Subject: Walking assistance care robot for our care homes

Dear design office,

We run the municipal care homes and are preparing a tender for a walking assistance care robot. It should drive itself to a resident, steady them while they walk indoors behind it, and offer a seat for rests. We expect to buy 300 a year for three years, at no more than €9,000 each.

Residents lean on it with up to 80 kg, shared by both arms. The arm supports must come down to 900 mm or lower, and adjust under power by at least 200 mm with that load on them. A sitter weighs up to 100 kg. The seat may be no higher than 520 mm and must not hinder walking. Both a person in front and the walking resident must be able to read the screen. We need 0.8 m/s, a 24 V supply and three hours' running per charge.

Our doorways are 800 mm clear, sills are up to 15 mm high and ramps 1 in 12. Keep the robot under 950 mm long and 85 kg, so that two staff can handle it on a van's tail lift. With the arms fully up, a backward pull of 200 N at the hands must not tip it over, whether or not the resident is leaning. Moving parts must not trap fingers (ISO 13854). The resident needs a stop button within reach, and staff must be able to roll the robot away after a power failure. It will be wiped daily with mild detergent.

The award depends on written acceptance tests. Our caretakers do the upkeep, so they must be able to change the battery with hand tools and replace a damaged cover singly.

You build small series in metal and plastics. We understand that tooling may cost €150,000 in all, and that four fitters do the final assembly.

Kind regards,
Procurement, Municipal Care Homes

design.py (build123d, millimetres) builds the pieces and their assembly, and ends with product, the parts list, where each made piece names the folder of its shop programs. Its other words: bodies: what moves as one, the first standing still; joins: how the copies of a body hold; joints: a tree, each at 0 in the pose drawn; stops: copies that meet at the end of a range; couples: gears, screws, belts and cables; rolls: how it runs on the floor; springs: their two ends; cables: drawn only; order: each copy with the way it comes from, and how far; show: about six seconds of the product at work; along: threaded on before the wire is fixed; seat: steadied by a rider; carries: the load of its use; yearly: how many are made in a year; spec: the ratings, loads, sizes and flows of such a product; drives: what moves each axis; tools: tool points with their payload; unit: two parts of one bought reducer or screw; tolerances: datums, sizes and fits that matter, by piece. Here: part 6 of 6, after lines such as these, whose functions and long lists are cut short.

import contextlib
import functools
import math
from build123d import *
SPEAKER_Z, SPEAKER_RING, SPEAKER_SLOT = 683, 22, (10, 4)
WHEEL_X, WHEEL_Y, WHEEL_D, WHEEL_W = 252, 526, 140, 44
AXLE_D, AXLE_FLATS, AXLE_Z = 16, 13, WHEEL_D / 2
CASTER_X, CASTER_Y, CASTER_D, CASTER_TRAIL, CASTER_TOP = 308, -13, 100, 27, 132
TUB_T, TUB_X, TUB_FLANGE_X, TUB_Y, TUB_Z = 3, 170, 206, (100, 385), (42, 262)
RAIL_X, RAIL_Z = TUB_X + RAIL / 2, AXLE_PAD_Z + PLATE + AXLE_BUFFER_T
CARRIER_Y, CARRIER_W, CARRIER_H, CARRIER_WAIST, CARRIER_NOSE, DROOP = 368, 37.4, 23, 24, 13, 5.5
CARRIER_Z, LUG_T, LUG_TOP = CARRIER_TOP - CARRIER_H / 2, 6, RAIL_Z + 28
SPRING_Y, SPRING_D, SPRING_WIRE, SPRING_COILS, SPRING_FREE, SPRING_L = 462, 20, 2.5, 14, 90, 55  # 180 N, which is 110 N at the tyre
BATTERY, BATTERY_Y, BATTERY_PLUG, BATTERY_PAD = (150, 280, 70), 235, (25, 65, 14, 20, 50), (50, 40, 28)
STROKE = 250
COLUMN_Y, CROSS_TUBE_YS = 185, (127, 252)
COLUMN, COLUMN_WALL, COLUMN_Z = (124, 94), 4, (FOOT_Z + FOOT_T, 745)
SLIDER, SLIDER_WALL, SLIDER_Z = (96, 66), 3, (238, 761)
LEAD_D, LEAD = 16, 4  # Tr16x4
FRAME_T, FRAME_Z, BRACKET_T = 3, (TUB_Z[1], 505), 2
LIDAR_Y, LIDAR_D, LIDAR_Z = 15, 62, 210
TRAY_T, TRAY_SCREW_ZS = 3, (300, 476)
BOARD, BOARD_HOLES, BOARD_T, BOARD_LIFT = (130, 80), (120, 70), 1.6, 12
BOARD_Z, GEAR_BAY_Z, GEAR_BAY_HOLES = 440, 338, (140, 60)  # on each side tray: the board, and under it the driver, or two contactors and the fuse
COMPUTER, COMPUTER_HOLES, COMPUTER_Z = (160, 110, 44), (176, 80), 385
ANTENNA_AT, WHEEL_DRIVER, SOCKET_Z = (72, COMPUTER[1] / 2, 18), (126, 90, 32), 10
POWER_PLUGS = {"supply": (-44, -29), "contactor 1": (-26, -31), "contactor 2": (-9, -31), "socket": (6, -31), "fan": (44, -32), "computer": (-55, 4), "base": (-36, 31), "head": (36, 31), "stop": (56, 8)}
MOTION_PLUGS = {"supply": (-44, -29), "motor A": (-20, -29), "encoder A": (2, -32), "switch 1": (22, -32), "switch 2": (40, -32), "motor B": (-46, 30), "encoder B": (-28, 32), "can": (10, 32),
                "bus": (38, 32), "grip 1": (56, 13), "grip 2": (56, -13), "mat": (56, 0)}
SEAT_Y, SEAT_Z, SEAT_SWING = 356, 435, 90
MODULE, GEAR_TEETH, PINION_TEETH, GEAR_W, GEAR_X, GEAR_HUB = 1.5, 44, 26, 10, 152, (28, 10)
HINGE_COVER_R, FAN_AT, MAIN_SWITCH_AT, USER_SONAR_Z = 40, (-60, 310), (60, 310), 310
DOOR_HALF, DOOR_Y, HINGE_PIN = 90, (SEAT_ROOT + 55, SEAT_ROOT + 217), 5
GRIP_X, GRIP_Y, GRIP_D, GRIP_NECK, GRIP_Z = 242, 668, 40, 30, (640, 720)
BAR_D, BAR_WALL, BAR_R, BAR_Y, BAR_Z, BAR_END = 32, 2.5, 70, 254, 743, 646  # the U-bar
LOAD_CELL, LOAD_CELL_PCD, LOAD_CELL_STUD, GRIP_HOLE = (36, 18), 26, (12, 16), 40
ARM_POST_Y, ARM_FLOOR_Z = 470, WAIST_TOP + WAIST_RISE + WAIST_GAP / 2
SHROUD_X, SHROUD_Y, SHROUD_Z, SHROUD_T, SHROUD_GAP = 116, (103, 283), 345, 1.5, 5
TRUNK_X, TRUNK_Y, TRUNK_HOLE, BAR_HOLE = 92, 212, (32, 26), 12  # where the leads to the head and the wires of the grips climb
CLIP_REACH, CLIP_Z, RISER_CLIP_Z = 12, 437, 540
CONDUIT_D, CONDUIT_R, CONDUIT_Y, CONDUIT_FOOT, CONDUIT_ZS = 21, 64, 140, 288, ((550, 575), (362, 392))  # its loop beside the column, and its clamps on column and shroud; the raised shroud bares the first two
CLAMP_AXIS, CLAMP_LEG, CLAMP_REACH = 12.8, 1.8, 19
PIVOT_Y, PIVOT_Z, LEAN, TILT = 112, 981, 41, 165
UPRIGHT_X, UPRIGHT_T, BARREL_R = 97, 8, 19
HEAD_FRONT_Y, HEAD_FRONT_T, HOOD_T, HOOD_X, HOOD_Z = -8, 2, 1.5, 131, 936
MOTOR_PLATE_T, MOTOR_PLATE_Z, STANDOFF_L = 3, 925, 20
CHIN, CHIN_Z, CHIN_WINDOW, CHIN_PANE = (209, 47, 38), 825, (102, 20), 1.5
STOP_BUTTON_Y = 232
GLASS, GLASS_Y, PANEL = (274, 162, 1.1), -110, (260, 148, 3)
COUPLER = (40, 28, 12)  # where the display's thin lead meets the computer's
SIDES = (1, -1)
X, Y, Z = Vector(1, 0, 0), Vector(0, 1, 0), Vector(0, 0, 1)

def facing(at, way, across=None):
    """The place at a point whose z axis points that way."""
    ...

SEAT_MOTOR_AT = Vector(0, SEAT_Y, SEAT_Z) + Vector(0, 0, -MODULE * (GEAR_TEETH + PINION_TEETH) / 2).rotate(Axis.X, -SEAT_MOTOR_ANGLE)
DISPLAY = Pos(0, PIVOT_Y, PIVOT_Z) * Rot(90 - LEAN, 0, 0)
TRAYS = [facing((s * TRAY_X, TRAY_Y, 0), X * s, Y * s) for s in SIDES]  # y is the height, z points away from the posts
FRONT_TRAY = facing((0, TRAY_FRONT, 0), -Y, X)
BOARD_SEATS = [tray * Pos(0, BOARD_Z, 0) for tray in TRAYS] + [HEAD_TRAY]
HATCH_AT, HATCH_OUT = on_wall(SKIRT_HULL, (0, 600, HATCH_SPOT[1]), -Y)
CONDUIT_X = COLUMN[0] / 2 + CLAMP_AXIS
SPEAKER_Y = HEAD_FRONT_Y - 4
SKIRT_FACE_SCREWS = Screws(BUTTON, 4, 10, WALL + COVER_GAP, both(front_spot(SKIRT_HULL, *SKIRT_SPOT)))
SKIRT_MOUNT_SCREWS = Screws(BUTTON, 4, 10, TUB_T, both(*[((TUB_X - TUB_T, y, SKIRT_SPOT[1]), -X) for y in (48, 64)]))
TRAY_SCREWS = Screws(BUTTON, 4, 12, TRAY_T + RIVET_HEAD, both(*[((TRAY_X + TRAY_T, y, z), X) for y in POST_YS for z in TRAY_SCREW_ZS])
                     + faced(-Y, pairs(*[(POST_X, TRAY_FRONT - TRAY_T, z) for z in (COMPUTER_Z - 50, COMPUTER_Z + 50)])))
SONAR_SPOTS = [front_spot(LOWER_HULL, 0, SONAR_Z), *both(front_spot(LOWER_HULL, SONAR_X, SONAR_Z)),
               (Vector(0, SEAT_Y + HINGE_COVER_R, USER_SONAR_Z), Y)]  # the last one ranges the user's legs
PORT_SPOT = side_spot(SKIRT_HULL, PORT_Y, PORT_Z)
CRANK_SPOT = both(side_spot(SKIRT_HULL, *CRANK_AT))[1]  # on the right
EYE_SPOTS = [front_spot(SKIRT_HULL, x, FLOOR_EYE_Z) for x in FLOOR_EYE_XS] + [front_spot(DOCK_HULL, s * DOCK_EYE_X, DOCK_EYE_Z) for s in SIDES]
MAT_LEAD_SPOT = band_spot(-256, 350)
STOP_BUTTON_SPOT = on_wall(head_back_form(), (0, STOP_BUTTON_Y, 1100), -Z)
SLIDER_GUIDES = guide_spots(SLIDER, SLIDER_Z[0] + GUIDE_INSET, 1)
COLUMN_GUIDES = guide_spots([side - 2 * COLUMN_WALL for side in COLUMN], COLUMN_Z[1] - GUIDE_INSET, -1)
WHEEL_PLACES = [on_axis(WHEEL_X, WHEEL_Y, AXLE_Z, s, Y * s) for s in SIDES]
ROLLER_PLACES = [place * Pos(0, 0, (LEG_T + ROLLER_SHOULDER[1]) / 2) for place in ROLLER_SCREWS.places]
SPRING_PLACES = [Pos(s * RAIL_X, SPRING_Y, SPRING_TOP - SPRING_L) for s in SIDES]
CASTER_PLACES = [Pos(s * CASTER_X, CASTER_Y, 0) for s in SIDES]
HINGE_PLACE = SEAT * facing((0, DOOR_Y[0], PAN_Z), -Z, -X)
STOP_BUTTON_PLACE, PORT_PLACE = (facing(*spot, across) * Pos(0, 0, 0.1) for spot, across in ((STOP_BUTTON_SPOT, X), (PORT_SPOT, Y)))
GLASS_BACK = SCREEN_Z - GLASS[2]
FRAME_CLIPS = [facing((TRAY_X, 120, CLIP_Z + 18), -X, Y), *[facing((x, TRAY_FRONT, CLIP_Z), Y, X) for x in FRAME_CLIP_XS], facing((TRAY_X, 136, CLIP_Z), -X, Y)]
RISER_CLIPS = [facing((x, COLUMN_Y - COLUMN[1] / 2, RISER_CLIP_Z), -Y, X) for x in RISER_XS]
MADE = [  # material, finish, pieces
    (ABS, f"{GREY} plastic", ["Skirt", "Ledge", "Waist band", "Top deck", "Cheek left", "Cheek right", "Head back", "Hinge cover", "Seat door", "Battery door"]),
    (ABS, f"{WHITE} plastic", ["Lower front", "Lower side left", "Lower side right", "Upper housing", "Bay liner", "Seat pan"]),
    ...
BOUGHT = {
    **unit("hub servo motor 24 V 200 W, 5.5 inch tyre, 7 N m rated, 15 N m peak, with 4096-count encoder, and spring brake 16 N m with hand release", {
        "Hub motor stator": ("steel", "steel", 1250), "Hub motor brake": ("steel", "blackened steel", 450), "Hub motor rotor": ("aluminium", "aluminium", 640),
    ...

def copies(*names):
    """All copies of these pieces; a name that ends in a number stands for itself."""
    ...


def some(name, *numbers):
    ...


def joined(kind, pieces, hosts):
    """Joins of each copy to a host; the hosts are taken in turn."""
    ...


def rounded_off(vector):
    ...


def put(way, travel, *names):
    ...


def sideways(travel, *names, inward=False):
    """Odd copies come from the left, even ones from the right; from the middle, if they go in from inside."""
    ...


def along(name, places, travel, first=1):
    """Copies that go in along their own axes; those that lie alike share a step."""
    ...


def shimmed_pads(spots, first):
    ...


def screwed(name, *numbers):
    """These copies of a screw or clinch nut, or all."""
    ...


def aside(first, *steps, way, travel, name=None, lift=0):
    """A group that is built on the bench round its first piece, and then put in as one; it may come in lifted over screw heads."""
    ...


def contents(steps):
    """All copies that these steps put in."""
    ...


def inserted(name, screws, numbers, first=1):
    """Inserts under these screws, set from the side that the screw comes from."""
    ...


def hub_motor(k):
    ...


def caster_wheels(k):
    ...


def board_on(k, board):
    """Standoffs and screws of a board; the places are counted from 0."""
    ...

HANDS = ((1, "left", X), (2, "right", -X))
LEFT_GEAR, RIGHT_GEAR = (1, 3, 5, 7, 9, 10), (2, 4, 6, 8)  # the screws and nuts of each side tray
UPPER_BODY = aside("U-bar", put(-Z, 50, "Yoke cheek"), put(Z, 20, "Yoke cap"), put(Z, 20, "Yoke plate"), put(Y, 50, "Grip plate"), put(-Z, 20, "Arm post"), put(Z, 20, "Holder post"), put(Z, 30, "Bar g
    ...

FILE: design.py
                   put(-Z, 20, "Load cell"), screwed("Load cell screw"), put(-Z, 460, "Upper housing"), screwed("Chest screw"), screwed("Arm screw"),
                   put(-Z, 30, "Grip core"), put(-Z, 90, "Grip sleeve"), way=Z, travel=460, name="upper body")
HOISTED = {"aside": {copy: [0, 0, STROKE] for copy in contents(UPPER_BODY)}}
ORDER = [{"put": ["Chassis tub-1"]}, *sideways(60, "Rail"), *put(Z, 40, "Battery strap"), *put(Z, 150, "Cross tube"), *put(Y, 60, "Rear tube"), *sideways(20, "Carrier lug"),
         *put(Z, 100, "Column seat"), *put(Z, 40, "Cross plate"), *sideways(20, "Grommet"),
         *screwed("Skirt nut"), *screwed("Neck nut"), *screwed("Frame nut"), *screwed("Battery door nut"),
         # A carrier is drawn up against its spring with a clamp, until both its screws are in
         *[step for k, _, _ in HANDS for step in aside(f"Wheel carrier-{k}", put(X, 20, f"Carrier bush-{k}"), put(-X, 20, f"Carrier bush-{k + 2}"), put(Z, 30, *hub_motor(k), f"Brake release-{k}"), put(Z, 60, f"Axle pad-{k}"),
                                                       screwed("Axle screw", *range(k, 9, 2)), put(Z, 60, f"Axle buffer-{k}", f"Wheel spring-{k}"), way=-Z, travel=120)],
         *[step for k, _, way in HANDS for step in aside(f"Carrier screw-{k}", put(way, 70, f"Carrier shim-{k}"), way=-way, travel=70)], *sideways(20, "Carrier nut"), *put(-Z, 100, "Droop screw"), *put(Z, 30, "Droop nut"),
         *put(Z, 80, "Outrigger"), *screwed("Outrigger screw"),
         *[step for k, _, _ in HANDS for step in put(-Z, 60, f"Caster stem-{k}", f"Caster body-{k}", *caster_wheels(k))], *put(Z, 40, "Caster nut"),
         *aside("Column foot", put(Z, 20, "Screw bearing outer ring", "Screw bearing inner ring"), put(Z, 20, "Bearing cap"), screwed("Bearing cap screw"), put(Z, 20, "Lift buffer"),
                aside(["Lead screw", "Lead nut"], put(-Z, 60, "Support ring"), put(Z, 300, "Nut plate"), screwed("Lead nut screw"), put(Z, 20, "Buffer ring"), put(Z, 20, "Stop washer"), screwed("Stop washer screw"),
                      put(Z, 300, "Slider"), screwed("Nut plate screw"), shimmed_pads(SLIDER_GUIDES, 1), way=Z, travel=90, name="slider"),
                put(-Z, 40, "Screw lock nut"), aside("Column", shimmed_pads(COLUMN_GUIDES, 9), way=Z, travel=580), screwed("Column screw"),
                put(Z, 40, "Column collar"), screwed("Collar screw"), put(Y, 30, "End switch"),
                put(-Y, 10, *some("Cable clip", 6, 7, 8, 9, 10)), put(-Z, 50, "Lift motor", "Lift motor output"), screwed("Lift motor screw"), way=Z, travel=160, name="lift"),
         *screwed("Foot screw"),
         *aside("Seat stop bar", put(X, 30, "Seat support left"), put(-X, 30, "Seat support right"), put(Y, 20, "Tie plate"), sideways(20, "Support spacer", "Bush boss"),
                put(Z, 30, "Magnet block"), put(-Y, 20, "Cover bar"),
                screwed("Hinge cover nut"), put(Y, 20, "Seat magnet"), sideways(25, "Seat bush", inward=True),
                put(-X, 50, "Seat motor", "Seat motor shaft"), screwed("Seat motor screw"),
                aside("Seat arm-1", put(-X, 20, "Seat tube"), put(-X, 20, "Seat arm-2"), sideways(20, "Seat hub", inward=True), put(Y, 20, "Seat tube nut"),
                      aside("Seat board", put(-Y, 20, "Seat cushion"), way=-Y, travel=20), put(Y, 40, "Seat board screw"), way=Z, travel=60, name="seat"),
                put(X, 360, "Seat shaft"), put(X, 30, "Seat gear"), put(X, 30, "Seat pinion"), screwed("Seat set screw"), put(-X, 40, "Seat encoder", "Seat encoder rotor"), screwed("Encoder screw"),
                way=Z, travel=100, name="seat unit"), *screwed("Support screw"),
         *[step for k, hand, way in HANDS for step in aside(f"Skirt mount {hand}", inserted("Skirt insert", SKIRT_FACE_SCREWS, [k]), inserted("Skirt insert", SKIRT_MOUNT_SCREWS, [k + 2, k + 4], 3), way=way, travel=30)],
         *screwed("Skirt mount screw"),
         *aside("Wing", put(-Z, 50, "Wing boss"), put(-Z, 50, "Wing insert"), way=Z, travel=90), *screwed("Wing screw"),
         *put(Z, 600, "Ledge"), *screwed("Neck screw"),
         *aside("Frame floor", put(Z, 50, "Frame post"), put(Z, 50, "Frame top"), put(Z, 60, "Front band stay", "Rear band stay"),
                screwed("Side nut"), screwed("Band nut"), screwed("Liner nut"), along("Tray nut", TRAY_SCREWS.seats, 12), put(-Z, 30, "Lidar"), screwed("Lidar screw"),
                aside("Side tray-1", screwed("Switchgear nut", *LEFT_GEAR), put(-X, 10, *some("Cable clip", 1, 5)), board_on(0, "Power board-1"), put(X, 30, "Contactor", "Main fuse"), screwed("Switchgear screw", *LEFT_GEAR), way=X, travel=160),
                aside("Side tray-2", screwed("Switchgear nut", *RIGHT_GEAR), board_on(1, "Motion board-1"), put(-X, 30, "Wheel driver"), screwed("Switchgear screw", *RIGHT_GEAR), way=-X, travel=160),
                aside("Computer tray", screwed("Computer nut"), put(Y, 10, *some("Cable clip", 2, 3, 4)), put(-Y, 30, "Computer"), screwed("Computer screw"), put(Z, 20, "Antenna"), way=-Y, travel=110),
                screwed("Tray screw"), way=Z, travel=580, name="inner frame"),
         *screwed("Frame screw"), *put(Z, 520, "Bay liner"),
         *aside("Hinge cover", put(-Y, 30, "Fan frame", "Fan rotor"), screwed("Fan screw"), put(-Y, 20, "Fan nut"), put(Y, 60, "Main switch"), put(-Y, 50, "Main switch nut"), put(Y, 30, "Ultrasonic sensor-4"),
                way=Y, travel=400), *screwed("Hinge cover screw"), *screwed("Liner screw"),
         *put(Y, 30, "Pan standoff", "Door buffer"),
         *aside("Seat pan", put(Y, 20, "Seat door"), put(Y, 20, "Door hinge fixed leaf", "Door hinge moving leaf"), screwed("Hinge screw"), put(-Y, 60, "Hinge nut"), way=Y, travel=360), *screwed("Pan screw"),
         *aside("Skirt", along("Infrared sensor", [facing(*spot) for spot in EYE_SPOTS], 30), put(PORT_SPOT[1], 30, "Charging socket"), put(-PORT_SPOT[1], 30, "Charging socket nut"), put(CRANK_SPOT[1], 30, "Crank plug"), way=-Z, travel=250),
         *screwed("Skirt screw"), *screwed("Skirt face screw"),
         *[step for k, _, way in HANDS for step in aside(f"Anti-tip leg-{k}", put(way, 30, f"Anti-tip roller-{k}"), put(way, 60, f"Roller screw-{k}"), put(-way, 20, f"Roller nut-{k}"), way=Y, travel=140)], *screwed("Leg screw"),
         *aside("Lower front", put(Y, 50, "Low front boss", "High front boss"), put(Z, 12, "Front insert"), put(SONAR_SPOTS[0][1], 30, "Ultrasonic sensor-1"), way=-Y, travel=80), *screwed("Front screw"),
         *aside("Waist band", put(Z, 20, "Safety strip"), way=Z, travel=270), *screwed("Band screw"),
         *UPPER_BODY,
         # The upper body waits on its hoist, a stroke above the slider, while the conduit is clamped to the column through the base's open left side; that takes no power.
         # To renew the conduit, the lift is run up and switched off, and the left side panel comes off
         *[step | HOISTED for step in put(X, 30, *some("Conduit clamp", 1, 2)) + screwed("Column clamp screw")],
         *screwed("Yoke screw"), *aside("Head tray", screwed("Head back nut"), board_on(2, "Motion board-2"), way=Z, travel=200), *screwed("Head tray screw"), *put(Z, 80, "Hood"), *screwed("Hood screw"),
         *aside("Head back", put(STOP_BUTTON_SPOT[1], 30, "Emergency stop body", "Emergency stop button"), put(-STOP_BUTTON_SPOT[1], 30, "Emergency stop nut"), put(-STOP_BUTTON_SPOT[1], 30, "Emergency stop contacts"), way=Z, travel=220),
         *screwed("Head back screw"), *put(Z, 80, "Arm pad left", "Arm pad right"),
         # The base is still open on both sides: the head's leads are clipped to the frame and plugged in
         *[step for k, hand, way in HANDS for step in aside(f"Lower side {hand}", put(SONAR_SPOTS[k][1], 30, f"Ultrasonic sensor-{k + 1}"), put(-way, 60, *some("Tail boss", k, k + 2)),
                                                            put(-way, 12, *some("Tail insert", k, k + 2)), way=way, travel=200)], *screwed("Side screw"), *screwed("Tail screw"),
         *put(Y, 330, "Battery"), *aside("Battery door", put(-HATCH_OUT, 20, "Battery pad"), way=Y, travel=60), *screwed("Battery door screw")]

SLIDER_PADS, COLUMN_PADS = some("Guide pad", *range(1, 9)), some("Guide pad", *range(9, 17))
JOINS = [
    # MIG fillet welds; the shroud's laps are spot welded
    *joined("weld", ["Rail", "Cross tube", "Rear tube", "Cross plate", "Battery strap"], ["Chassis tub"]), *joined("weld", ["Column seat"], ["Cross tube"]),
    *joined("weld", ["Carrier lug", "Rear tube", "Rear tube"], ["Rail"]),
    *joined("weld", ["Frame post"], ["Frame floor"]), *joined("weld", ["Frame post", "Front band stay", "Rear band stay"], ["Frame top"]),
    *joined("weld", ["Support spacer", "Bush boss", "Seat stop bar", "Seat stop bar", "Tie plate", "Tie plate", "Magnet block", "Cover bar", "Cover bar"], ["Seat support left", "Seat support right"]),
    *joined("weld", ["Seat hub", "Seat tube-1", "Seat tube-1", "Seat tube-2", "Seat tube-2"], ["Seat arm"]),
    *joined("weld", ["Yoke cheek"], ["Yoke plate"]), *joined("weld", ["Yoke cap"], ["Yoke cheek"]),
    *joined("weld", ["Yoke cheek", "Yoke cap", "Grip plate", "Arm post", "Holder post"], ["U-bar"]), ["Shroud half-1", "Shroud half-2", "weld"],
    # The fit only holds pads and bushes for assembly; afterwards the other tube, the seat's hub, or web and lug shut them in
    *joined("press", SLIDER_PADS, ["Slider"]), *joined("press", COLUMN_PADS, ["Column"]), *joined("press", ["Seat bush"], ["Bush boss"]), *joined("press", ["Carrier bush"], ["Wheel carrier"]),
    *joined("press", some("Caster wheel", 1, 3, 2, 4), some("Caster axle", 1, 2)),
    *joined("press", ["Upright dowel"], ["Holder upright"]), *joined("press", ["Hub dowel"], ["Display hub"]),  # m6 in H7
    # Clinch nuts and standoffs: the sheet flows into a groove in each shank
    *joined("press", ["Skirt nut", "Neck nut", "Frame nut", "Battery door nut"], ["Chassis tub"]),
    *joined("press", some("Switchgear nut", *LEFT_GEAR), ["Side tray-1"]), *joined("press", some("Switchgear nut", *RIGHT_GEAR), ["Side tray-2"]), *joined("press", ["Computer nut"], ["Computer tray"]),
    *joined("press", some("Side nut", 1, 2, 3, 4) + some("Liner nut", 3, 4), ["Frame top"]), *joined("press", some("Side nut", 5, 6) + some("Liner nut", 1, 2), ["Frame floor"]),
    *joined("press", ["Band nut"], ["Front band stay", "Rear band stay"]), *joined("press", ["Hinge cover nut"], ["Tie plate"]), *joined("press", ["Speaker nut"], ["Speaker bracket"]), *joined("press", ["Head back nut"], ["Head tray"]),
    *[join for k, tray in enumerate(["Side tray-1", "Side tray-2", "Head tray-1"]) for join in joined("press", some("Board standoff", *range(4 * k + 1, 4 * k + 5)), [tray])],
    # Blind rivet nuts are set with a pulling tool
    *joined("crimp", ["Tray nut"], some("Frame post", 1, 2, 1, 2, 3, 4, 3, 4, 1, 2, 1, 2)), *joined("crimp", ["Seat tube nut"], some("Seat tube", 1, 1, 2, 2, 2)),
    *joined("press", ["Skirt insert"], ["Skirt mount left", "Skirt mount right"]), *joined("press", ["Chest insert"], ["Chest mount left", "Chest mount right"]), *joined("press", ["Wing insert"], ["Wing boss"]),
    *joined("press", ["Front insert"], ["Low front boss", "High front boss"]), *joined("press", ["Cheek insert"], ["Cheek boss"]), *joined("press", ["Surround insert"], ["Camera surround"]),
    *joined("press", ["Tail insert"], ["Tail boss"]), *joined("press", ["Crank plug"], ["Skirt"]),
    # Retaining compound for the bearings, methacrylate for the bosses, silicone for the grips, polyurethane for sensors, window, pads and cushion,
    # cyanoacrylate for the buffer ring, foam tape for the glass; mat, clips, bumpers, the axles' buffers and the battery's pad are self-adhesive
    ["Safety strip-1", "Waist band-1", "glue"], *joined("glue", ["Display bumper"], ["Head front"]), ["Battery pad-1", "Battery door-1", "glue"],
    *joined("glue", ["Cable clip"], ["Side tray-1", *["Computer tray"] * 3, "Side tray-1", *["Column"] * 5]), *joined("glue", ["Axle buffer"], ["Axle pad"]),
    *joined("glue", ["Pivot bearing outer ring"], ["Holder upright"]), *joined("glue", ["Tail boss"], ["Lower side left", "Lower side right"]),
    *joined("glue", ["Wing boss"], ["Wing"]), *joined("glue", ["Low front boss", "High front boss"], ["Lower front"]), *joined("glue", ["Cheek boss"], ["Cheek left", "Cheek right"]),
    *joined("glue", some("Infrared sensor", *range(1, len(EYE_SPOTS) + 1)), ["Skirt"]), *joined("glue", some("Ultrasonic sensor", 1, 2, 3, 4), ["Lower front", "Lower side left", "Lower side right", "Hinge cover"]),
    *joined("glue", ["Arm pad left", "Arm pad right"], ["U-bar"]), *joined("glue", ["Arm pad left", "Arm pad right"], ["Holder base"]),
    *joined("glue", ["Grip sleeve"], ["Grip core"]), ["Seat cushion-1", "Seat board-1", "glue"],
    ["Camera window-1", "Camera surround-1", "glue"], *joined("glue", ["Touch glass", "Display bezel"], ["Glass tape"]), *joined("glue", ["Colour camera", "LCD panel"], ["Touch glass"]), ["Buffer ring-1", "Stop washer-1", "glue"]]

BODIES = {
    "base": ["Chassis tub-1"],
    **{f"{hand} carrier": [f"Wheel carrier-{k}", f"Axle pad-{k}", f"Axle buffer-{k}", *some("Carrier bush", k, k + 2), *some("Axle screw", *range(k, 9, 2)), *hub_motor(k)[:2]] for k, hand, _ in HANDS},
    **{f"{hand} wheel": hub_motor(k)[2:] for k, hand, _ in HANDS}, **{f"{hand} caster": [f"Caster body-{k}"] for k, hand, _ in HANDS}, **{f"{hand} caster wheels": caster_wheels(k) for k, hand, _ in HANDS},
    **{f"{hand} brake release": [f"Brake release-{k}"] for k, hand, _ in HANDS}, **{f"{hand} anti-tip roller": [f"Anti-tip roller-{k}"] for k, hand, _ in HANDS},
    "lead screw": copies("Lead screw", "Screw bearing inner ring", "Support ring", "Screw lock nut", "Buffer ring", "Stop washer", "Stop washer screw", "Lift motor output"),
    "upper body": copies("Slider", "Lead nut", "Nut plate", "Lead nut screw", "Nut plate screw", *SLIDER_PADS, *some("Guide shim", *range(1, 9)), "Yoke plate", "Yoke cheek", "Yoke cap", "Holder post", "Yoke screw", "U-bar", "Grip plate", "Arm post", "Load cell",
                         "Load cell screw", "Grip core", "Grip sleeve", "Shroud half", "Shroud screw", "Upper housing", "Arm screw", "Chest screw", "Chest mount left", "Chest mount right", "Chest insert", "Chest mount screw",
                         "Arm pad left", "Arm pad right", "Holder base", "Trunk grommet", "Holder screw", "Holder upright", "Upright screw", "Speaker bracket", "Speaker bracket screw", "Speaker", "Speaker screw", "Deck standoff", "Top deck",
                         "Deck screw", "Head front", "Head front screw", "Depth camera", "Camera screw", "Camera surround", "Surround insert", "Surround screw", "Camera window", "Cheek left", "Cheek right", "Cheek boss",
                         "Cheek insert", "Cheek screw", "Hood", "Hood screw", "Head tray", "Head tray screw", "Motion board-2", *some("Board standoff", 9, 10, 11, 12), *some("Board screw", 9, 10, 11, 12), "Head back",
                         "Head back screw", "Emergency stop body", "Emergency stop button", "Emergency stop nut", "Emergency stop contacts", "Pivot bearing outer ring", "Motor standoff", "Tilt motor plate",
                         "Motor plate screw", "Tilt motor", "Tilt motor screw", "Rotary damper", "Damper screw", "Home switch", "Home switch screw",
                         "Bar grommet", *some("Conduit clamp", 3, 4), "Shroud clamp screw", "Clamp nut", "Speaker nut", "Head back nut", "Display bumper", "Upright dowel", "Display coupler", "Coupler screw"),
    "display": copies("Display bezel", "Display back", "Display frame", "Display hub", "Display screw", "Display hub screw", "Hub dowel", "Glass tape", "Touch glass", "LCD panel", "Colour camera", "Panel controller", "Controller screw",
                      "Display pivot", "Pivot bearing inner ring", "Tilt set screw", "Tilt motor shaft", "Rotary damper rotor", "Home flag", "Flag screw"),
    "seat": copies("Seat shaft", "Seat gear", "Seat encoder rotor", "Seat hub", *some("Seat set screw", 1, 2, 3), "Seat arm", "Seat tube", "Seat tube nut", "Seat board", "Seat board screw", "Seat cushion", "Pan standoff", "Door buffer",
                   "Seat pan", "Pan screw", "Door hinge fixed leaf", *some("Hinge screw", 2, 4), *some("Hinge nut", 2, 4)),
    "seat pinion": copies("Seat pinion", "Seat motor shaft", "Seat set screw-4"),
    "seat door": copies("Seat door", "Door hinge moving leaf", *some("Hinge screw", 1, 3), *some("Hinge nut", 1, 3))}


def hinge(name, on, moves, at, axis, **more):
    return {"name": name, "type": "hinge", "on": on, "moves": moves, "at": rounded_off(at), "axis": rounded_off(axis), **more}


JOINTS = [
    *[hinge(f"{hand} carrier", "base", f"{hand} carrier", (way.X * RAIL_X, CARRIER_Y, CARRIER_Z), -X, range=[0, DROOP], holds_by="load") for _, hand, way in HANDS],
    *[hinge(f"{hand} wheel", f"{hand} carrier", f"{hand} wheel", WHEEL_PLACES[k - 1].position, X) for k, hand, _ in HANDS],
    *[hinge(f"{hand} caster swivel", "base", f"{hand} caster", CASTER_PLACES[k - 1].position + Z * (CASTER_TOP - 20), Z) for k, hand, _ in HANDS],
    *[hinge(f"{hand} caster wheels", f"{hand} caster", f"{hand} caster wheels", CASTER_PLACES[k - 1].position + (0, CASTER_TRAIL, CASTER_D / 2), X) for k, hand, _ in HANDS],
    *[hinge(f"{hand} brake release", f"{hand} carrier", f"{hand} brake release", (way.X * TUB_X, WHEEL_Y, AXLE_Z), way, range=[0, 90], holds_by=[f"Brake release-{k}", f"Hub motor stator-{k}"]) for k, hand, way in HANDS],
    *[hinge(f"{hand} anti-tip roller", "base", f"{hand} anti-tip roller", ROLLER_PLACES[k - 1].position, X) for k, hand, _ in HANDS],
    {"name": "lift", "type": "slide", "on": "base", "moves": "upper body", "at": [0, COLUMN_Y, SLIDER_Z[0]], "axis": [0, 0, 1], "range": [0, STROKE]},
    hinge("lead screw", "base", "lead screw", (0, COLUMN_Y, COLUMN_Z[0]), Z),
    hinge("display tilt", "upper body", "display", (0, PIVOT_Y, PIVOT_Z), -X, range=[0, TILT]),  # the controller ends the range; pushed on by hand, the bezel meets the cheeks near 200 degrees
    hinge("seat", "base", "seat", (0, SEAT_Y, SEAT_Z), -X, range=[0, SEAT_SWING]),
    hinge("seat pinion", "base", "seat pinion", SEAT_MOTOR_AT + X * GEAR_X, -X),
    hinge("seat door", "seat", "seat door", (HINGE_PLACE * Pos(0, 0, HINGE_PIN)).position, -X, range=[0, 180], holds_by=["Door hinge fixed leaf-1", "Door hinge moving leaf-1"])]


def cable(d, colour, *runs):
    """Each run is a body and the corners that the cable is tied along, rounded to 3.2 diameters, or to a corner's fourth number; between two runs it hangs free.
    Its plugs and the ties along the frame are left off."""
    through = []
    for body, *corners in runs:
        p, radii = [Vector(*tuple(c)[:3]) for c in corners], [(*c, 3.2 * d)[3] for c in corners]
        ways = [(b - a).normalized() for a, b in zip(p, p[1:])]
        bends = [(q, a, b, r * math.tan(math.radians(a.get_angle(b)) / 2)) for q, r, a, b in zip(p[1:], radii[1:], ways, ways[1:])]
        points = [(p[0], ways[0]), *[point for q, a, b, t in bends for point in ((q - a * t, a), (q + b * t, b))], (p[-1], ways[-1])]
        through += [[body, [round(c, 1) for c in at], rounded_off(way)] for at, way in points]
    return {"d": d, "finish": f"{colour} rubber", "through": through}


def leaving(place, reach):
    """A lead's first two corners: its terminal, and a point that far out along the terminal's z."""
    return [place.position, (place * Pos(0, 0, reach)).position]


def plug(board, name, reach=34):
    """Boards are counted from 0: power, base motion, head motion."""
    return leaving(BOARD_SEATS[board] * Pos(*(MOTION_PLUGS if board else POWER_PLUGS)[name], BOARD_LIFT + BOARD_T), reach)


def socket(case, size, k, side, reach):
    """Socket -2 to 2 in a case's top (1) or bottom (-1)."""
    return leaving(case * facing((k * size[0] / 6, side * (size[1] / 2 - 5), SOCKET_Z), Y * side), reach)


computer_socket = functools.partial(socket, FRONT_TRAY * Pos(0, COMPUTER_Z, TRAY_T), COMPUTER)
driver_socket = functools.partial(socket, TRAYS[1] * Pos(0, GEAR_BAY_Z, TRAY_T), WHEEL_DRIVER)


def tail(spot, length, side, reach):
    """At the back of a flush sensor; the bus comes in at one side and goes on from the other."""
    return leaving(facing(spot[0] - spot[1] * (length + 4) + X * side * 1.4, -spot[1]), reach)


def battery_lead(z, x, y):
    """Leaves the side of the battery's plug at that height, and runs forward beside the pack."""
    back = BATTERY_Y + (BATTERY[1] + BATTERY_PLUG[2]) / 2
    return [(BATTERY_PLUG[1], back, z), (x, back, z), (x, y, z)]


def in_display(*corners):
    return [(DISPLAY * Pos(c)).position for c in corners]


def on_base(d, colour, *corners):
    return cable(d, colour, ("base", *corners))


def in_head(d, colour, *corners):
    return cable(d, colour, ("upper body", *corners))


def clipped(clip, z):
    """The point at that height on the upright through a clip's eye."""
    eye = (clip * Pos(0, 0, CLIP_REACH)).position
    return eye.X, eye.Y, z


def conduit_loop(before, after, dx=0, dy=0):
    """Hangs from the clamps on the column and climbs to those in the shroud, guided between the two."""
    x, down, up = CONDUIT_X + dx, CONDUIT_Y + dy, SHROUD_Y[1] - SHROUD_T - CLAMP_AXIS + dy
    return [("base", *before, (x, down, CONDUIT_ZS[0][1] + 12 + 16 * bool(before)), (x, down, CONDUIT_ZS[0][0] - 8)),
            ("upper body", (x, up - CONDUIT_R - 1, CONDUIT_FOOT), (x, up, CONDUIT_FOOT, CONDUIT_R), (x, up, CONDUIT_ZS[1][1] + 12 + 30 * bool(after)), *after)]


def head_lead(k, dx, dy, before, after):
    """One of the five leads to the head: down from its clip on the frame, under the shroud, up the column, through the conduit and the holder's grommet. dx, dy: its place in the bundle."""
    down, up, under, over, turn_z = FRAME_CLIPS[k], RISER_CLIPS[k], SHROUD_Z - 35 + 12 * (k == 4), CONDUIT_ZS[0][1] + 95 + 8 * ((k + 1) % 5), CONDUIT_ZS[0][1] + 60
    riser = [clipped(down, under), clipped(up, under), clipped(up, over), *[(CONDUIT_X + dx, clipped(up, 0)[1], z) for z in (over, turn_z)]]
    trunk = [(TRUNK_X + 1.5 * dx, TRUNK_Y + 1.5 * dy, z) for z in (540, after[0])]
    return conduit_loop([*before, *riser], [*trunk, *after[1:]], dx, dy)


# Rails
#   Battery, 24 V, 30 A fuse, main switch: to the contactors and the power board. The charger feeds the pack through the charging socket.
#   Drive 24 V, 30 A, behind two contactors in series: wheel driver (2 x 10 A peak), base motion board (15 A fuse; lift 10.5 A and 13 A peak, seat 2 A and 3.4 A peak), and over the bus the head motion board (tilt 1 A).
#   Logic 24 V, 4 A, power board: both motion boards over the bus, and the two channels of the emergency stop, 0.2 A each, which reach the button in a lead of their own, as two screened pairs.
#     Channel 1 feeds contactor 1 through one contact of the button, the contact that the charging plug breaks, and a self-holding relay. Channel 2 earths contactor 2 through a second relay and the other contact.
#     A short between the channels trips a fuse. Both motion boards read both channels over the bus; they stop the drives if either opens, and bar the next start if the two disagree.
#     Before each start the computer switches both channels off, and each must then read open. The start pulse, sent on the user's word, passes the mirror contacts of both contactors, so a welded one bars it.
#   12 V, 5 A, power board, 3.9 A drawn: computer and fan; the computer passes it on to the display, and gives 5 V to lidar, cameras and range sensors.
#   5 V, 1 A, on each motion board: encoders, switches and load cells.
# Loads and inputs
#   Hub motors with their encoders and brakes: wheel driver; the brakes close when drive power is cut, and each can be freed by hand with its knob.
#   Lift motor with Hall encoder, two end switches, safety mat, seat motor and seat encoder: base motion board, bridges A and B. A pressed, broken or unplugged mat blocks the lowering half of bridge A.
#   Tilt motor with encoder, home switch and both load cells: head motion board. Emergency stop and the charging socket's contact: power board. The wheels follow the push on the grips, and only while both are held.
#   Lidar, depth camera, display with colour camera, speaker, and the RS485 chains of sonars and infrared sensors: computer. The rear sonar stops the wheels when the user falls behind.
#   CAN runs from the computer through the power board to both motion boards, and on to the wheel driver and the load cells.
CABLES = [
    on_base(5, "red", *battery_lead(90, 117, 289), (117, 289, 212), (157, 260, 232), (157, 260, 270), (174, 260, 296), (174, 260, 320.5)),  # battery to fuse
    on_base(5, "red", (174, 255.5, 351), (174, 232, 351), (174, 232, 276), (128, 256, 276), (66, 292, 276), (66, 320, 310), (66, 356, 310)),  # fuse to main switch
    on_base(5, "red", (54, 356, 310), (54, 320, 310), (54, 286, 276), (124, 240, 276), (191, 218, 276), (191, 218, 351), (191, 194.5, 351)),  # main switch to contactor 2
    on_base(5, "red", (191, 185.8, 326.6), (191, 124.2, 349.4)),  # contactor 2 to contactor 1
    on_base(5, "red", (191, 120, 320.5), (191, 120, 276), (150, 122, 276), (120, 122, 246), (-158, 122, 246), *driver_socket(2, -1, 26)[::-1]),  # contactor 1 to wheel driver
    on_base(5, "black", *battery_lead(83, 125, 304), (100, 304, 196), (-110, 304, 196), (-130, 232, 214), *driver_socket(-1, -1, 50)[::-1]),  # battery's minus to wheel driver
    on_base(5, "grey", (191, 190, 355.5), (191, 190, 376), (212, 146, 376), *plug(0, "supply", 50)[::-1]),  # contactor 2's live stud to power board
    on_base(3, "black", *battery_lead(76, 109, 283), (104, 283, 214), (160, 150, 240), (160, 150, 290), (226, 151, 370), *[p + Y * 5 for p in plug(0, "supply", 64)[::-1]]),  # battery's minus to power board
    on_base(3, "grey", *plug(0, "contactor 1", 22), (176, 158, 338), (176, 138, 338)),  # coil and mirror contact of each contactor
    on_base(3, "grey", *plug(0, "contactor 2", 16), (178, 181, 360)),
    on_base(5, "black", PORT_SPOT[0] - PORT_SPOT[1] * 18, PORT_SPOT[0] - PORT_SPOT[1] * 36, (230, 303, 153), (140, 303, 153), (133, 318, 120), *battery_lead(69, 133, 318)[::-1]),  # charging socket to battery
    on_base(2.5, "grey", *plug(0, "socket", 62), (230, 200, 290), (232, 330, 286), (232, 330, 150), *[PORT_SPOT[0] - PORT_SPOT[1] * reach + Y * 5 for reach in (36, 18)]),  # the charging socket's break contact
    cable(7, "black", ("left carrier", (220, 488, AXLE_Z), (220, 476, AXLE_Z)),
          ("base", (217, 436, 100), (216, 404, 148), (216, 298, 148), (96, 298, 148), (76, 286, 232), (-110, 280, 232), *driver_socket(-2, -1, 50)[::-1])),  # left hub motor
    cable(7, "black", ("right carrier", (-220, 488, AXLE_Z), (-220, 476, AXLE_Z)),
          ("base", (-217, 436, 100), (-216, 404, 150), (-216, 300, 150), (-136, 300, 150), (-136, 290, 204), (-146, 200, 204), *driver_socket(0, -1, 66)[::-1])),  # right hub motor
    on_base(6, "grey", *driver_socket(1, -1, 24), (-204, 169, 274), (-204, 234, 340), *plug(1, "supply", 42)[::-1]),  # drive power to base motion board
    on_base(3, "grey", *plug(1, "can", 40), (-202, 190, 392), (-174, 190, 392), *driver_socket(0, 1, 14)[::-1]),  # CAN to wheel driver
    on_base(6, "black", *plug(1, "motor A", 56), (-218, 140, 276), (-150, 140, 276), (-128, 160, 230), (-128, 201, 230), (-128, 201, 178)),  # lift motor
    on_base(3, "grey", *plug(1, "encoder A", 28), (-190, 110, 380), (-190, 110, 272), (-140, 116, 272), (-124, 138, 236), (-149, 180, 212), (-149, 201, 200), (-149, 201, 170)),  # its Hall encoder
    on_base(3, "grey", *plug(1, "switch 1", 24), (-186, 122, 380), (-186, 122, 276), (-124, 134, 276), (-96, 268, 250), (0, 268, 228), (0, 250, 228)),  # lower end switch
    on_base(3, "grey", *plug(1, "switch 2", 28), (-198, 128, 380), (-198, 128, 283), (-112, 128, 283), (-80, 266, 278), (0, 266, 278), (0, 266, 470), (0, 250, 470)),  # upper end switch
    on_base(5, "black", *plug(1, "motor B", 46), (-208, 268, 400), (-208, 268, 276), (-120, 262, 276), (-50, 292, 300), *[SEAT_MOTOR_AT + X * x for x in (-50, -14)]),  # seat motor
    on_base(2.5, "grey", *plug(1, "mat", 66), (-240, 236, 470), (-240, 236, 540), *[MAT_LEAD_SPOT[0] + MAT_LEAD_SPOT[1] * reach for reach in (-40, 1)]),  # safety mat
    on_base(3, "grey", *plug(1, "encoder B", 30), (-192, 280, 440), (-192, 280, 270), (-112, 276, 270), (-112, 296, 330), (-112, 322, 330), (-126, 346, 300), (-160, 346, 300), (-160, SEAT_Y, 360), (-160, SEAT_Y, SEAT_Z - 19)),  # seat encoder
    on_base(3, "grey", *plug(0, "fan", 26), (188, 244, 380), (188, 244, 270), (110, 270, 270), (100, 296, 296), (100, 344, 290), (100, 385, 290), (84, 385, 334), (FAN_AT[0] + 30, 385, 334)),  # fan
    on_base(6, "grey", *plug(0, "base", 30), (180, 36, 471), (-180, 36, 471), *plug(1, "bus", 30)[::-1]),  # bus to base motion board
    on_base(5, "black", *plug(0, "computer", 30), (180, 58, 448), (170, 58, 300), *computer_socket(2, -1, 35)[::-1]),  # 12 V and CAN to computer
    on_base(4, "black", *computer_socket(0, -1, 35), (0, LIDAR_Y, 284), (0, LIDAR_Y, FRAME_Z[0])),  # lidar
    on_base(2.5, "grey", *computer_socket(1, -1, 26), *tail(SONAR_SPOTS[1], 16, -1, 20)[::-1]),  # chain of sonars
    on_base(2.5, "grey", *tail(SONAR_SPOTS[1], 16, 1, 12), (182, 14, 316), (120, 4, 316), *tail(SONAR_SPOTS[0], 16, 1, 14)[::-1]),
    on_base(2.5, "grey", *tail(SONAR_SPOTS[0], 16, -1, 14), *tail(SONAR_SPOTS[2], 16, 1, 14)[::-1]),
    on_base(2.5, "grey", *tail(SONAR_SPOTS[2], 16, -1, 20), (-104, 56, 300), (-104, 300, 300), *tail(SONAR_SPOTS[3], 16, 0, 30)[::-1]),
    on_base(2.5, "grey", *computer_socket(-2, -1, 40), (-104, 70, 272), (-104, 118, 272), (-104, 118, 188), (-104, 92, 188), (-104, 92, 130), *tail(EYE_SPOTS[7], 12, 1, 34)[::-1]),  # chain of infrared sensors
    on_base(2.5, "grey", *tail(EYE_SPOTS[7], 12, -1, 12), *tail(EYE_SPOTS[8], 12, 1, 12)[::-1]),
    on_base(2.5, "grey", *tail(EYE_SPOTS[8], 12, -1, 12), *tail(EYE_SPOTS[0], 12, -1, 20)[::-1]),
    *[on_base(2.5, "grey", *tail(a, 12, 1, 12), *tail(b, 12, -1, 12)[::-1]) for a, b in zip(EYE_SPOTS, EYE_SPOTS[1:7])],
    cable(CONDUIT_D, "black", *conduit_loop([], [])),  # slit corrugated conduit round the five leads to the head
    cable(7, "black", *head_lead(0, -4.5, 0, [*plug(0, "head", 44), (200, 180, 497), (133, 166, 497), clipped(FRAME_CLIPS[0], 497)], [850, *plug(2, "bus", 44)[::-1]])),  # bus
    cable(5, "black", *head_lead(1, 0, -5.5, [*computer_socket(0, 1, 45), clipped(FRAME_CLIPS[1], 480)], [CHIN_Z, (0, 50, CHIN_Z), (0, HEAD_FRONT_Y, CHIN_Z)])),  # depth camera
    cable(3, "grey", *head_lead(2, 5, -2.8, [*computer_socket(1, 1, 45), clipped(FRAME_CLIPS[2], 480)], [812, (10, 50, 812), (10, 50, SPEAKER_Z), (10, SPEAKER_Y + 33, SPEAKER_Z)])),  # speaker
    cable(5, "black", *head_lead(3, 0, 5.5, [*computer_socket(-2, 1, 45), clipped(FRAME_CLIPS[3], 480)], [840, *[(COUPLER[2] / 2 - UPRIGHT_X, PIVOT_Y, z) for z in (840, MOTOR_PLATE_Z - 7 - COUPLER[1])]])),  # display, to its coupler
    cable(5, "yellow", *head_lead(4, 4.8, 2.4, [*plug(0, "stop", 44), (200, 215, 497), (133, 200, 497), clipped(FRAME_CLIPS[4], 474)],
                                  [860, (5, STOP_BUTTON_Y, 860), (STOP_BUTTON_PLACE * Pos(5, 0, -47)).position])),  # emergency stop
    cable(4.5, "black", ("upper body", (COUPLER[2] - UPRIGHT_X, PIVOT_Y, 905), (-54, PIVOT_Y, 905), (-54, PIVOT_Y, PIVOT_Z), (-71, PIVOT_Y, PIVOT_Z)),
          ("display", *in_display((-154, 0, 0), (-178, 0, 0), (-178, -40, 20), (-178, -104, 24), (-70, -104, 24), (-70, -68, 23.5)))),  # and on through the right pivot
    cable(1, "orange", ("display", *in_display((-56, -68, 23.5), (-56, -92, 23.5), (-56, -92, GLASS_BACK - PANEL[2])))),  # flat cable to the panel
    cable(2, "grey", ("display", *in_display((-44, -68, 23.5), (-44, -90, 23.5), (0, -112, 26), (0, -130, 36.5), (0, -176, 36.5), (0, -185, GLASS_BACK - 4)))),  # colour camera
    in_head(4, "black", *plug(2, "motor B", 50), (-31, PIVOT_Y, 890), (-31, PIVOT_Y, PIVOT_Z - 13)),  # tilt motor
    in_head(3, "grey", *plug(2, "encoder B", 40), (-24, 150, 890), (-27, 150, PIVOT_Z - 60), (-27, 120, PIVOT_Z - 40), (-27, 120, PIVOT_Z - 10)),  # its encoder
    in_head(2.5, "grey", *plug(2, "switch 1", 40), (-70, 180, 860), (-70, 140, 925), (-90, PIVOT_Y, 934), (-90, PIVOT_Y, PIVOT_Z - 29)),  # home switch
    *[in_head(3, "grey", (s * GRIP_X, GRIP_Y - LOAD_CELL[0] / 2, 734), (s * GRIP_X, BAR_Y + 41, 740), (s * (GRIP_X - 41), BAR_Y, 740), (s * 2, BAR_Y, 740), (s * 2, BAR_Y, 784), (s * 2, 216 + 6 * s, 784), (s * 2, 216 + 6 * s, 829 + 17 * s), *plug(2, f"grip {k}", 40)[::-1])
      for k, s in enumerate(SIDES, 1)]]  # load cells


product = {
    "name": "Walking assistance care robot",
    "yearly": 300,
    "pieces": {name: {"folder": name.lower().replace(" ", "_").replace("-", "_"), "material": material, "finish": finish} for material, finish, names in MADE for name in names} | BOUGHT,
    "bodies": BODIES,
    "joins": JOINS,
    "joints": JOINTS,
    "stops": [{"joint": "lift", "at": 0, "between": ["Nut plate-1", "Lift buffer-1"]}, {"joint": "lift", "at": STROKE, "between": ["Lead nut-1", "Buffer ring-1"]},
              {"joint": "display tilt", "at": 0, "between": ["Display back-1", "Display bumper-1"]},
              {"joint": "seat", "at": 0, "between": ["Seat arm-1", "Seat magnet-1"]}, {"joint": "seat", "at": SEAT_SWING, "between": ["Seat arm-1", "Seat stop bar-1"]},
              {"joint": "seat door", "at": 0, "between": ["Seat door-1", "Door buffer-1"]}, {"joint": "seat door", "at": 180, "between": ["Door hinge moving leaf-1", "Door hinge fixed leaf-1"]},
              *[{"joint": f"{hand} carrier", "at": at, "between": [f"{a}-{k}", f"{b}-{k}"]} for k, hand, _ in HANDS for at, a, b in ((0, "Axle buffer", "Rail"), (DROOP, "Wheel carrier", "Droop screw"))]],

    "springs": [{"copy": f"Wheel spring-{k}", "from": [f"{hand} carrier", rounded_off(place.position)], "to": ["base", rounded_off(place.position + Z * SPRING_L)]} for (k, hand, _), place in zip(HANDS, SPRING_PLACES)],
    "couples": [{"follows": "lead screw", "drive": "lift", "ratio": -360 / LEAD, "between": ["Lead screw-1", "Lead nut-1"], "unit": True},
                {"follows": "seat pinion", "drive": "seat", "ratio": -GEAR_TEETH / PINION_TEETH, "between": ["Seat pinion-1", "Seat gear-1"]}],
    "drives": [*[{"joint": f"{hand} wheel", "by": [f"Hub motor stator-{k}", f"Hub motor rotor-{k}"], "rated": 7, "peak": 15, "speed": 655, "brake": True} for k, hand, _ in HANDS],  # 0.8 m/s
               {"joint": "lift", "by": ["Lift motor-1", "Lift motor output-1"], "rated": 2000, "peak": 2500, "speed": 20},
               {"joint": "display tilt", "by": ["Tilt motor-1", "Tilt motor shaft-1"], "rated": 3, "peak": 5, "speed": 45},
               {"joint": "seat", "by": ["Seat motor-1", "Seat motor shaft-1"], "rated": 8, "peak": 14, "speed": 30}],
    "rolls": {"along": [0, -1, 0], "wheels": [*[[f"{hand} wheel", f"Drive tyre-{k}"] for k, hand, _ in HANDS], *[[f"{hand} caster wheels", *caster_wheels(k)[3:]] for k, hand, _ in HANDS]]},
    "tools": [{"on": "U-bar-1", "at": [GRIP_X, ARM_POST_Y, BAR_Z], "payload_kg": 80}],
    "carries": [{"on": copies("Grip core"), "newtons": 800}],
    "cables": CABLES,
    "tolerances": {"together": [["Holder base", "Holder upright"], ["Display frame", "Display hub"]]},
    "order": ORDER,
    "show": [{"move": {"roll": 300}, "seconds": 1.2}, {"move": {"lift": 200, "display tilt": 140}, "seconds": 1.6}, {"move": {"roll": 700}, "seconds": 1.4},
             {"move": {"seat": SEAT_SWING, "lift": 40}, "seconds": 1.4}, {"move": {"seat": 0, "lift": 0, "display tilt": 0}, "seconds": 1.4}],
    # The sitter's 200 N m acts only on the open seat, where the stop bar takes it; in mid-swing the motor gives way above its peak
    "spec": {"grams": 65000, "volts": 24, "watts": 140, "run_hours": 3, "loads": [{"joint": "seat", "newton_metres": 200}]}}
